**Product:** double claw clamp for ISO-K vacuum flanges

**Who needs it and why**
- Fitters who join vacuum pipework with ISO 1609 (ISO-K) flanges, DN 63 to 250. Four to six clamps stand round each joint.
- Joints are opened often, in cramped racks. Clamps must go on from the side without loose pieces.

**What it fits**
- Flanges 12 mm thick and 95 to 290 mm outside. The claw groove on the back is 2 mm deep and 5 mm wide, behind a rim 2.5 mm wide.
- Centering ring: 3.9 mm between the flanges when sealed. Its O-ring is 5.3 mm thick before it is squeezed, so the pair is then 29.3 mm over the rims.

**Targets**
- Grips 17 to 25 mm between groove floors, to cover other rings and thinner flanges.
- Passes over the rims of an unsqueezed joint with all its pieces still attached.
- Fitters' torque wrenches are set from 12 to 16 Nm. At 12 Nm each clamp presses with at least 4 kN; at 16 Nm nothing bends for good.
- One hand tool, nothing to hold against it, and at most five turns from open to sealed.
- At most 75 mm along the pipe, 30 mm wide round the rim, and 25 mm beyond the rim.
- At most 160 g.

**Environment**
- Indoor air, outside the vacuum; bakeouts to 200 °C; wiped with isopropanol. No rust in normal indoor use.

**Volume and cost**
- 50,000 a year.
- Middle price: buyers compare the cost per joint, but won't accept a clamp that bends.

**Who makes it**
- A vacuum fittings maker with general machining, sheet metal and welding shops, and suppliers for castings, forgings, mouldings, fasteners, heat treatment and coatings.

## Design

## What the joint asks for

A sealed pair measures 2 × (12 − 2) + 3.9 = 23.9 mm between groove floors. The jaws must open past 29.3 mm, so I plan for 29.5 mm.

With dry zinc-plated threads I take torque = 0.2 × diameter × pull. On an M10 thread, 12 Nm gives 12 / (0.2 × 0.010) = 6 kN, and 16 Nm gives 8 kN. So 8 kN is the strength case and 6 kN the case for clamping force.

The pull can't run through the grooves. It passes outside the rims, so every clamp of this kind is bent as well as pulled. That moment decides most of the design.

## Keeping the offset short

From the inner wall of the groove to the outside of the rim is 7.5 mm. I put the underside of the lips 16 mm from the thread's axis. The bolt's body reaches 7 mm below the axis, which leaves 1.5 mm over the rim. The claw's lip, 2.5 mm thick, is then loaded 14.75 mm off the axis.

| Layout | At the brief's limits | Verdict |
|---|---|---|
| Rigid C-frame with a pressure screw | The screw's tip must enter a 5 mm groove: 8 kN on 20 mm² is 400 MPa on the flange | Marks the flange |
| Two claws on a plain bolt, each guided only by an 8.5 mm hole | At 6 kN, side forces of 6 × 14.75 / 8.5 = 10.4 kN. Friction of 0.15 at two places takes 3.1 kN and leaves 2.9 kN | Misses 4 kN |
| Bolt with its own hook, and a sliding claw with a long skirt over the bolt | Side forces of 6 × 14.75 / 34 = 2.6 kN at worst. Friction takes 0.8 kN and leaves 5.2 kN | Chosen |

The third layout has four pieces: hook bolt, counter claw, washer and nut.

## A skirt that steadies the claw and stops the bolt turning

The claw is 44.5 mm long. Under load it tips until the far end of its skirt lies on the bolt's round back, while its hole bears on the bolt from below. These contacts are about 40 mm apart on a sealed joint, so at 8 kN each carries 8 × 14.75 / 40 = 3 kN. At a 17 mm grip the skirt overhangs the hook, the distance falls to 34 mm and the force rises to 3.5 kN.

The channel under the skirt follows the bolt's section: a round back and two flanks that spread by 10° a side. With 0.6 mm of play and 7 mm of flank above the rounded edge, the bolt can turn by about 0.6 / 7 rad = 5° before the flanks meet. The fitter needs no second spanner.

The same play lets the claw tip by (0.6 + 0.15) / 40 rad, about 1°. Seat and hole therefore lean 1° the other way, so that the nut bears flat under load.

The skirt's lower edge rises at 16° towards its free end, where the bending moment fades. That saves about 6 g.

## Lips for a round groove

Each lip stands 2.5 mm proud, so it reaches the floor of the 2 mm groove before the rim meets the notch. The notch ends 7.7 mm above the lip's underside, 0.2 mm more than groove and rim together.

A straight lip loses room in a round groove. The claw is wider than the hook, so its lip is 2.5 mm thick against the hook's 3 mm. On the 95 mm flange it has 0.7 mm of radial freedom; a 3 mm lip would have 0.2 mm. The flats are about 35 mm² on the hook and 38 mm² on the claw, so 8 kN presses with 230 and 210 MPa on average, and harder along one edge, as the claw tips by 1°.

## Thread and bolt length

The worst plain section is the 10 mm shank at the body's shoulder, with the grip at 25 mm. The middle of the hole is then 14.75 mm away: 3 kN × 14.75 mm = 44 Nm. Bending gives 44,000 / 98 = 450 MPa and the pull 8,000 / 78.5 = 100 MPa, together 550 MPa. An 8 mm shank under the same loads would see over 1,000 MPa, so the thread is M10.

The standard pitch of 1.5 mm closes the jaws from 29.5 to 23.9 mm in 3.7 turns. A 1 mm pitch would need 5.6.

The bolt's length adds up from the open position: hook 12, gap 29.5, claw 11, washer and its lean 1.7, four turns of nut 6, and the tip's chamfer 1. That makes 61.2 mm, and the bolt is 61.5 mm long.

## Steel and processes at 50,000 a year

At 550 MPa before any notch effect, mild steel, common stainless and ductile iron are out. I take 42CrMo4, quenched and tempered to 38 HRC, with a yield of about 1,080 MPa. Staying under 39 HRC and baking after plating limits the risk of hydrogen cracking.

Milling the bolt from solid would turn a 24 cm³ block into a piece of about 8 cm³. Investment casting could form the notches, but might leave pores in their throats, where the load turns. Forging suits the volume and the stress.

| Piece | Material | Process | What it asks of the shape |
|---|---|---|---|
| Hook bolt | 42CrMo4, zinc plated | Closed-die forging; shank turned and threaded; lip and notch broached | 10° flanks, ends leaning 3°, rounded edges, stock on shank and lip; notch open at both sides |
| Counter claw | 42CrMo4, zinc plated | Closed-die forging with its channel; seat faced and hole drilled; lip and notch broached | Channel wall slopes out at 32° over the lip, so that the tilted die can leave |
| Washer | Steel, zinc plated | Bought, JIS B 1256, 10.5 × 22 × 1.6 | None |
| Nut | Steel, zinc plated | Bought, ISO 4032 M10 | None |

The notches are undercuts for the dies, so they are forged solid and broached. The channel stays as forged, which is why it has 0.6 mm of play. The shoulder's radius is 0.9 mm because the step from the shank to the round back is only 1 mm.

## Putting it together

1. Slide the claw over the thread, skirt first, with its lip facing the hook's.
2. Add the washer.
3. Run on the nut, and check that the claw slides freely.

In use, the nut is backed off, the hook goes into one groove, the claw is pushed into the other, and the nut is tightened.

## Check against the brief

| Target | Verdict |
|---|---|
| Flanges 95 to 290 mm outside | Met; tightest on 95 mm, with 0.7 mm of radial freedom |
| Grip 17 to 25 mm | Met: 14.8 to 27 mm |
| Over the rims in one piece | Met: 29.5 mm with four turns of thread left |
| 4 kN at 12 Nm | Met by calculation: 5.2 kN at worst; friction to be tested |
| No lasting bend at 16 Nm | Not shown: plain sections reach 550 MPa, but the claw's throat peaks at 990 MPa; to be strengthened, then tested |
| One tool, five turns | Met: 16 mm spanner, 3.7 turns |
| 75 mm long | Met: 66 mm at a 17 mm grip, where the skirt overhangs |
| 30 mm wide | Met: 26 mm |
| 25 mm beyond the rim | Met: about 21.5 mm, with the clamp seated fully outward |
| 160 g | Estimated at 136 g; to be weighed |
| 200 °C, isopropanol, no rust | Not shown: the claw's throat is too weak for 200 °C as drawn; zinc suits indoor air, to be tested |
| Middle price | Not costed; quotes for both forgings must give the cost per joint |

Trade-offs, and what stays open:

- **Claw throat.** The peak at the edges of the claw's throat is estimated at 990 MPa, close to yield, and past it at 200 °C, where the steel loses about a tenth. Its radius is 1.5 mm against the hook's 1 mm for that reason, but the cheeks must also get thicker before release.
- **Hole on thread.** On a sealed joint the hole bears on five to six thread crests. A plain shank long enough to fill the hole there would stop the nut from reaching the narrow grips. The end crest may bed in slightly; whether the nut still runs over it after many openings is to be tested.
- **No opening stop.** A careless fitter can wind the nut right off. The bolt needs a staked end thread, and about 3 mm more length so that the jaws still open to 29.5 mm. Neither is in the model yet.
- **Lubricant.** A greased thread pulls harder at the same torque, so the rating is for dry threads. With a factor of 0.15 instead of 0.2, 16 Nm gives 10.7 kN, and the throat yields. Thicker cheeks must cover this, or the buyer must agree to ban grease.
- **Zinc.** It outgasses, so the clamp must stay out of vacuum chambers.

design.py (build123d, millimetres) builds the pieces and their assembly, and ends with product, the parts list, where each made piece names the folder of its shop programs. Its other words: bodies: what moves as one, the first standing still; joints: a tree, each at 0 in the pose drawn; stops: copies that meet at the end of a range; followers: pushed along until they touch; order: each copy with the way it comes from, and how far; show: about six seconds of the product at work; comes_out: pulls right out; pushed: stays until it is moved on; yearly: how many are made in a year; spec: the ratings, loads, sizes and flows of such a product.

FILE: design.py
"""ISO-K double claw clamp, M10, for flanges DN 63 to 250.

Bolt and claw lie along X with the thread's axis through their origin: round back up, lip down.
"""
from math import cos, radians, sin, sqrt, tan

from build123d import *


# Two ISO 1609 (ISO-K) flanges on their centering ring, and the gaps between the lips
FLANGE_T = 12
GROOVE_DEPTH = 2
GROOVE_W = 5
RIM_W = 2.5
RIM_PLAY = 0.2
RING_WEB = 3.9
O_RING_D = 5.3
GAP_SEALED = 2 * (FLANGE_T - GROOVE_DEPTH) + RING_WEB
GAP_OVER_RIMS = 2 * FLANGE_T + O_RING_D + RIM_PLAY  # before the O-ring is squeezed
GAP_MIN = 15
GAP_MAX = 27  # the widest grip, and as delivered

# Both forgings
FLANK_DRAFT = 10
CORNER_R = 2
EDGE_R = 1
RUN_OUT = 2  # over which a rounded edge fades into the trim line
STOCK = 1  # on lips, stem and seat, for machining
BELLY = 7  # axis to the flat under the bolt's body, and to the knee of the skirt
REACH = 16  # axis to the underside of the lips
BEVEL = 6  # at 45 degrees, behind each lip

# Lips and notches: for the ISO-K claw groove, 5 wide and 2 deep behind a rim of 2.5
LIP_PROUD = 2.5
LIP_R = 0.5  # leaves a wide flat to bear on the groove's floor
NOTCH_TOP = GROOVE_W + RIM_W + RIM_PLAY  # from the lip's underside; clears the rim wherever the lip sits

# Hook bolt, from the hook's end
BOLT_L = 61.5
BODY_L = 29
BODY_R = 6
HOOK_L = 12
HOOK_LIP_T = 3
HOOK_THROAT_R = 1  # in the notch's upper corner, where the load turns
END_DRAFT = 3  # the ends lean to leave the dies
LEAN = tan(radians(END_DRAFT))
END_STOCK = 2  # on shoulder and tip, where the dies part
SHOULDER_R = 0.9
NECK_D = 9
NECK_R = 2
NECK_X = 36
THREAD_D = 10  # ISO 261 M10
PITCH = 1.5
TIP_CHAMFER = 1

# Counter claw, from the washer's seat
CLAW_L = 44.5
CLAW_R = 10
JAW_L = 11
JAW_LIP_T = 2.5  # thinner than the hook's, so that this wider lip enters a DN 63 groove too
JAW_THROAT_R = 1.5  # larger than the hook's, since the two cheeks carry it all
KNEE_L = 16.5
KNEE_ANGLE = 28
SKIRT_ANGLE = 16
SKIRT_Z = (CLAW_L - KNEE_L) * tan(radians(SKIRT_ANGLE)) - BELLY
PLAY = 0.6  # all round the bolt's body, for two faces left as forged
CHANNEL_R = BODY_R + PLAY
WALL_T = JAW_L - LIP_PROUD  # the channel ends flush with the notch, clear of the flange's rim
WALL_R = 1.5  # round the channel's end; the bolt's shoulder stops on it
RAMP_DEPTH = 8.5  # under the axis; from here the forged wall slopes out over the lip
RAMP_ANGLE = 32
HOLE_D = 10.3
HOLE_CHAMFER = 0.3
# Under load the claw tips by this angle, until its skirt lies on the bolt's back. Seat and hole lean as much
# the other way, so that the nut then bears flat and the thread lies along the whole hole
SEAT_LEAN = 1
SEAT = Plane.YZ.offset(-WALL_T / 2).rotated((0, SEAT_LEAN, 0)).offset(WALL_T / 2)

# JIS B 1256 washer and ISO 4032 nut, M10
WASHER_D = 22
WASHER_BORE = 10.5
WASHER_T = 1.6
NUT_AF = 16
NUT_H = 8.4
NUT_CHAMFER_ANGLE = 30


def drafted(corner, z, way):
    """The point at height z on an end that rises from this corner and leans that way along X."""
    return corner[0] + way * (z - corner[1]) * LEAN, z


def bolt_outline(run_out=0):
    """Side view of the bolt's body as forged, from above the back round the underside."""
    heel = (0, BEVEL - REACH)
    lip = (HOOK_L + STOCK + run_out, -REACH)
    shoulder = (BODY_L + END_STOCK + run_out, 0)
    return [drafted(heel, REACH, 1), heel, (BEVEL, -REACH), lip, drafted(lip, -BELLY, 1),
            drafted(shoulder, -BELLY, 1), shoulder, drafted(shoulder, REACH, -1)]


def claw_outline(run_out=0):
    """Side view of the counter claw as forged, the same way round."""
    lip_x = -JAW_L - STOCK
    root_z = -BELLY - (KNEE_L + lip_x) * tan(radians(KNEE_ANGLE))
    return [(-CLAW_L, REACH), (-CLAW_L, SKIRT_Z), (-KNEE_L, -BELLY), (lip_x, root_z), (lip_x, -REACH),
            (run_out - BEVEL, -REACH), (STOCK, STOCK + BEVEL - REACH - run_out), (STOCK, REACH)]


def half_width(radius, depth):
    """Half the width between the flanks of a back of this radius, so far under the axis."""
    return radius / cos(radians(FLANK_DRAFT)) + depth * tan(radians(FLANK_DRAFT))


def saddle_corners(radius, depth):
    """Foot, both ends of the round back, and foot, as (y, z)."""
    y, z = radius * cos(radians(FLANK_DRAFT)), radius * sin(radians(FLANK_DRAFT))
    foot = half_width(radius, depth)
    return (-foot, -depth), (-y, z), (y, z), (foot, -depth)


def saddle(radius, depth=REACH + STOCK):
    """Section across the axis: a round back that runs into two spreading flanks."""
    left_foot, left, right, right_foot = saddle_corners(radius, depth)
    with BuildSketch() as section:
        with BuildLine():
            Polyline(left, left_foot, right_foot, right)
            ThreePointArc(right, (0, radius), left)
        make_face()
    return section.sketch


def side_view(outline):
    """An outline with its corners rounded."""
    with BuildSketch() as side:
        Polygon(*outline, align=None)
        fillet(side.vertices(), CORNER_R)
    return side.sketch


def forged_body(outline, radius):
    """The saddle section within a side view, with rounded edges."""
    with BuildPart() as body:
        with BuildSketch(Plane.YZ):
            add(saddle(radius))
        extrude(amount=BOLT_L, both=True)
        with BuildSketch(Plane.XZ):
            add(side_view(outline(RUN_OUT)))
        extrude(amount=REACH, both=True, mode=Mode.INTERSECT)
        tangent = body.edges().filter_by(Axis.X).group_by(Axis.Z)[-1]
        fillet(body.edges() - tangent, EDGE_R)
        # The rounding runs out before the lower die's steep faces, where the dies part on the edge itself
        with BuildSketch(Plane.XZ):
            add(side_view(outline()))
        extrude(amount=REACH, both=True, mode=Mode.INTERSECT)
    return body.part


def channel():
    """The room under the claw's skirt, which keys on the bolt's flanks and bears on its back."""
    with BuildPart() as room:
        with BuildSketch(Plane.YZ):
            add(saddle(CHANNEL_R, RAMP_DEPTH + REACH))
        extrude(amount=-BOLT_L)
        with BuildSketch(Plane.XZ) as wall:
            foot = (-WALL_T - 2 * REACH * tan(radians(RAMP_ANGLE)), -RAMP_DEPTH - 2 * REACH)
            Polygon((-WALL_T, REACH), (-WALL_T, -RAMP_DEPTH), foot, (STOCK, foot[1]), (STOCK, REACH), align=None)
            fillet(wall.vertices().group_by(Axis.Y)[1], CORNER_R)
        extrude(amount=REACH, both=True, mode=Mode.SUBTRACT)
        across = (room.edges() - room.edges().filter_by(Axis.X)).filter_by_position(Axis.X, -CLAW_L, 0)
        fillet(across - across.filter_by(Axis.Y), WALL_R)
    return room.part


def claw_forging():
    """The counter claw as forged, with its channel to size."""
    with BuildPart() as forging:
        body, room = forged_body(claw_outline, CLAW_R), channel()
        add(body)
        add(room, mode=Mode.SUBTRACT)
        fillet(new_edges(body, room, combined=forging.part), EDGE_R)
    return forging.part


def rim_room(lip_t, throat_r):
    """Side view of the room for a flange, before a lip whose tip is at x = 0 and points to +x."""
    with BuildSketch() as room:
        with Locations((-LIP_PROUD, -REACH - STOCK)):
            Rectangle(LIP_PROUD + FLANGE_T, STOCK + NOTCH_TOP, align=Align.MIN)
        with Locations((0, -REACH)):
            Rectangle(LIP_PROUD, lip_t, align=(Align.MAX, Align.MIN), mode=Mode.SUBTRACT)
        fillet(room.vertices().group_by(Axis.X)[0].sort_by(Axis.Y)[-1], throat_r)
        floor, *_, nose, _ = room.vertices().group_by(Axis.X)
        fillet([*nose, floor.sort_by(Axis.Y)[-2]], LIP_R)
    return room.sketch


def make_hook_bolt():
    with BuildPart() as bolt:
        add(forged_body(bolt_outline, BODY_R))
        # Shoulder, faced square with its edge only tumbled
        split(bisect_by=Plane.YZ.offset(BODY_L), keep=Keep.BOTTOM)
        # Shank, neck and thread
        with BuildSketch() as stem:
            with Locations((BODY_L, 0)):
                Rectangle(BOLT_L - BODY_L, THREAD_D / 2, align=Align.MIN)
            chamfer(stem.vertices().group_by(Axis.X)[-1].sort_by(Axis.Y)[-1], TIP_CHAMFER)
            with Locations((NECK_X, NECK_D / 2 + NECK_R)):
                Circle(NECK_R, mode=Mode.SUBTRACT)
        revolve(axis=Axis.X)
        shoulder = bolt.faces().filter_by(Plane.YZ).sort_by(Axis.X)[-2]
        fillet(shoulder.inner_wires()[0].edges(), SHOULDER_R)
        # Lip and notch
        with BuildSketch(Plane.XZ):
            with Locations((HOOK_L, 0)):
                add(rim_room(HOOK_LIP_T, HOOK_THROAT_R))
        extrude(amount=REACH, both=True, mode=Mode.SUBTRACT)
    return bolt.part


def make_counter_claw():
    with BuildPart() as claw:
        # The washer's seat and its rounded edge, cut from the forging
        with BuildSketch(Plane.YZ):
            add(saddle(CLAW_R))
        extrude(amount=BOLT_L, both=True)
        split(bisect_by=SEAT, keep=Keep.BOTTOM)
        fillet(claw.faces().sort_by(Axis.X)[-1].edges(), EDGE_R)
        add(claw_forging(), mode=Mode.INTERSECT)
        # Clearance hole, with a lead-in from the channel
        with Locations(SEAT.offset(-WALL_T).reverse()):
            CounterSinkHole(HOLE_D / 2, HOLE_D / 2 + HOLE_CHAMFER, counter_sink_angle=90)
        # Lip and notch
        with BuildSketch(Plane.XZ):
            with Locations((-JAW_L, 0)):
                add(rim_room(JAW_LIP_T, JAW_THROAT_R).mirror(Plane.YZ))
        extrude(amount=REACH, both=True, mode=Mode.SUBTRACT)
    return claw.part


def make_washer():
    with BuildPart() as washer:
        with BuildSketch():
            Circle(WASHER_D / 2)
            Circle(WASHER_BORE / 2, mode=Mode.SUBTRACT)
        extrude(amount=WASHER_T)
    return washer.part


def make_nut():
    with BuildPart() as nut:
        with BuildSketch():
            hexagon = RegularPolygon(NUT_AF / 2, 6, major_radius=False)
        extrude(amount=NUT_H)
        # Bore, and the chamfers across the corners
        drop = (hexagon.radius - NUT_AF / 2) * tan(radians(NUT_CHAMFER_ANGLE))
        with BuildSketch(Plane.XZ):
            Polygon(
                (THREAD_D / 2, 0),
                (NUT_AF / 2, 0),
                (hexagon.radius, drop),
                (hexagon.radius, NUT_H - drop),
                (NUT_AF / 2, NUT_H),
                (THREAD_D / 2, NUT_H),
                align=None,
            )
        revolve(axis=Axis.Z, mode=Mode.INTERSECT)
    return nut.part


def setting(gap):
    """Where nut (degrees) and claw (mm) stand at this gap between the lips."""
    return {"nut": 360 * (gap - GAP_MAX) / PITCH, "grip": gap - GAP_MAX}


SEAT_X = HOOK_L + GAP_MAX + JAW_L
NUT_X = SEAT_X + WASHER_T + NUT_AF / 2 * tan(radians(SEAT_LEAN))
STOP_L = WALL_T + WALL_R - sqrt(WALL_R**2 - (WALL_R - PLAY)**2)  # from the seat to where the shoulder stops
SHUT = setting(BODY_L + STOP_L - HOOK_L - JAW_L)
NUT_OFF = setting(GAP_MAX + BOLT_L - NUT_X)
STEEL = "alloy steel 42CrMo4"
PRELOAD = 8000  # newtons, from 16 Nm on the nut

if __name__ == "__main__":
    assembly = Compound(children=[
        Location((0, 0, REACH)) * make_hook_bolt(),  # Hook bolt-1
        Location((SEAT_X, 0, REACH)) * make_counter_claw(),  # Counter claw-1
        Location((SEAT_X, 0, REACH), (0, 90 + SEAT_LEAN, 0)) * make_washer(),  # Washer-1
        Location((NUT_X, 0, REACH), (0, 90, 0)) * make_nut(),  # Nut-1
    ])

product = {
    "name": "ISO-K double claw clamp, M10",
    "yearly": 50000,
    "pieces": {
        "Hook bolt": {"folder": "hook_bolt", "material": STEEL, "finish": "zinc steel"},
        "Counter claw": {"folder": "counter_claw", "material": STEEL, "finish": "zinc steel"},
        "Washer": {"bought": "plain washer JIS B 1256, 10.5 x 22 x 1.6", "material": "steel",
                   "finish": "zinc steel", "grams": 3.7},
        "Nut": {"bought": "ISO4032 M10", "finish": "zinc steel"},
    },
    # The washer is loose between claw and nut, and is taken to move with the claw
    "bodies": {"bolt": ["Hook bolt-1"], "claw": ["Counter claw-1", "Washer-1"], "nut": ["Nut-1"]},
    "joints": [
        {"name": "nut", "type": "screw", "on": "bolt", "moves": "nut", "at": [NUT_X, 0, REACH], "axis": [1, 0, 0],
         "pitch": PITCH, "range": [SHUT["nut"], NUT_OFF["nut"]], "comes_out": True},
        {"name": "grip", "type": "slide", "on": "bolt", "moves": "claw", "at": [SEAT_X, 0, REACH], "axis": [1, 0, 0],
         "range": [SHUT["grip"], BOLT_L + CLAW_L - SEAT_X], "comes_out": True},
    ],
    # The nut pushes the claw shut; the hand slides it back
    "followers": [{"joint": "grip", "between": ["Washer-1", "Nut-1"], "pushed": True}],
    "stops": [{"joint": "grip", "at": SHUT["grip"], "between": ["Counter claw-1", "Hook bolt-1"]}],
    "order": [
        {"put": ["Hook bolt-1"]},
        {"put": ["Counter claw-1"], "from": [1, 0, 0], "travel": BOLT_L},
        {"put": ["Washer-1"], "from": [1, 0, 0], "travel": 2 * NUT_H},
        # The nut is screwed on along this way
        {"put": ["Nut-1"], "from": [1, 0, 0], "travel": 2 * NUT_H},
    ],
    "show": [
        {"move": setting(GAP_OVER_RIMS), "seconds": 1},
        {"move": setting(GAP_SEALED), "seconds": 1.5},
        {"move": setting(GAP_MIN), "seconds": 2},
        {"move": setting(GAP_MAX), "seconds": 2},
    ],
    "spec": {
        "size": [BOLT_L, None, None],
        "range_c": [0, 200],
        "vacuum": [],
        "wetted": [],
        "mates": [
            ["Hook bolt-1", "ISO-K claw groove", [HOOK_L, 0, HOOK_LIP_T / 2], [1, 0, 0]],
            ["Counter claw-1", "ISO-K claw groove", [SEAT_X - JAW_L, 0, JAW_LIP_T / 2], [-1, 0, 0]],
        ],
        # The hand works through a spanner, 80 N at 200 mm
        "work": [{"drive": "nut", "by": "hand", "out": "grip", "travel": GAP_MAX - GAP_MIN, "newtons": PRELOAD}],
        "loads": [
            {"on": "Hook bolt-1", "newtons": PRELOAD, "way": [-1, 0, 0], "at": [HOOK_L, 0, HOOK_LIP_T / 2]},
            {"on": "Counter claw-1", "newtons": PRELOAD, "way": [1, 0, 0], "at": [SEAT_X - JAW_L, 0, JAW_LIP_T / 2]},
            {"joint": "nut", "newton_metres": 16},
        ],
    },
}
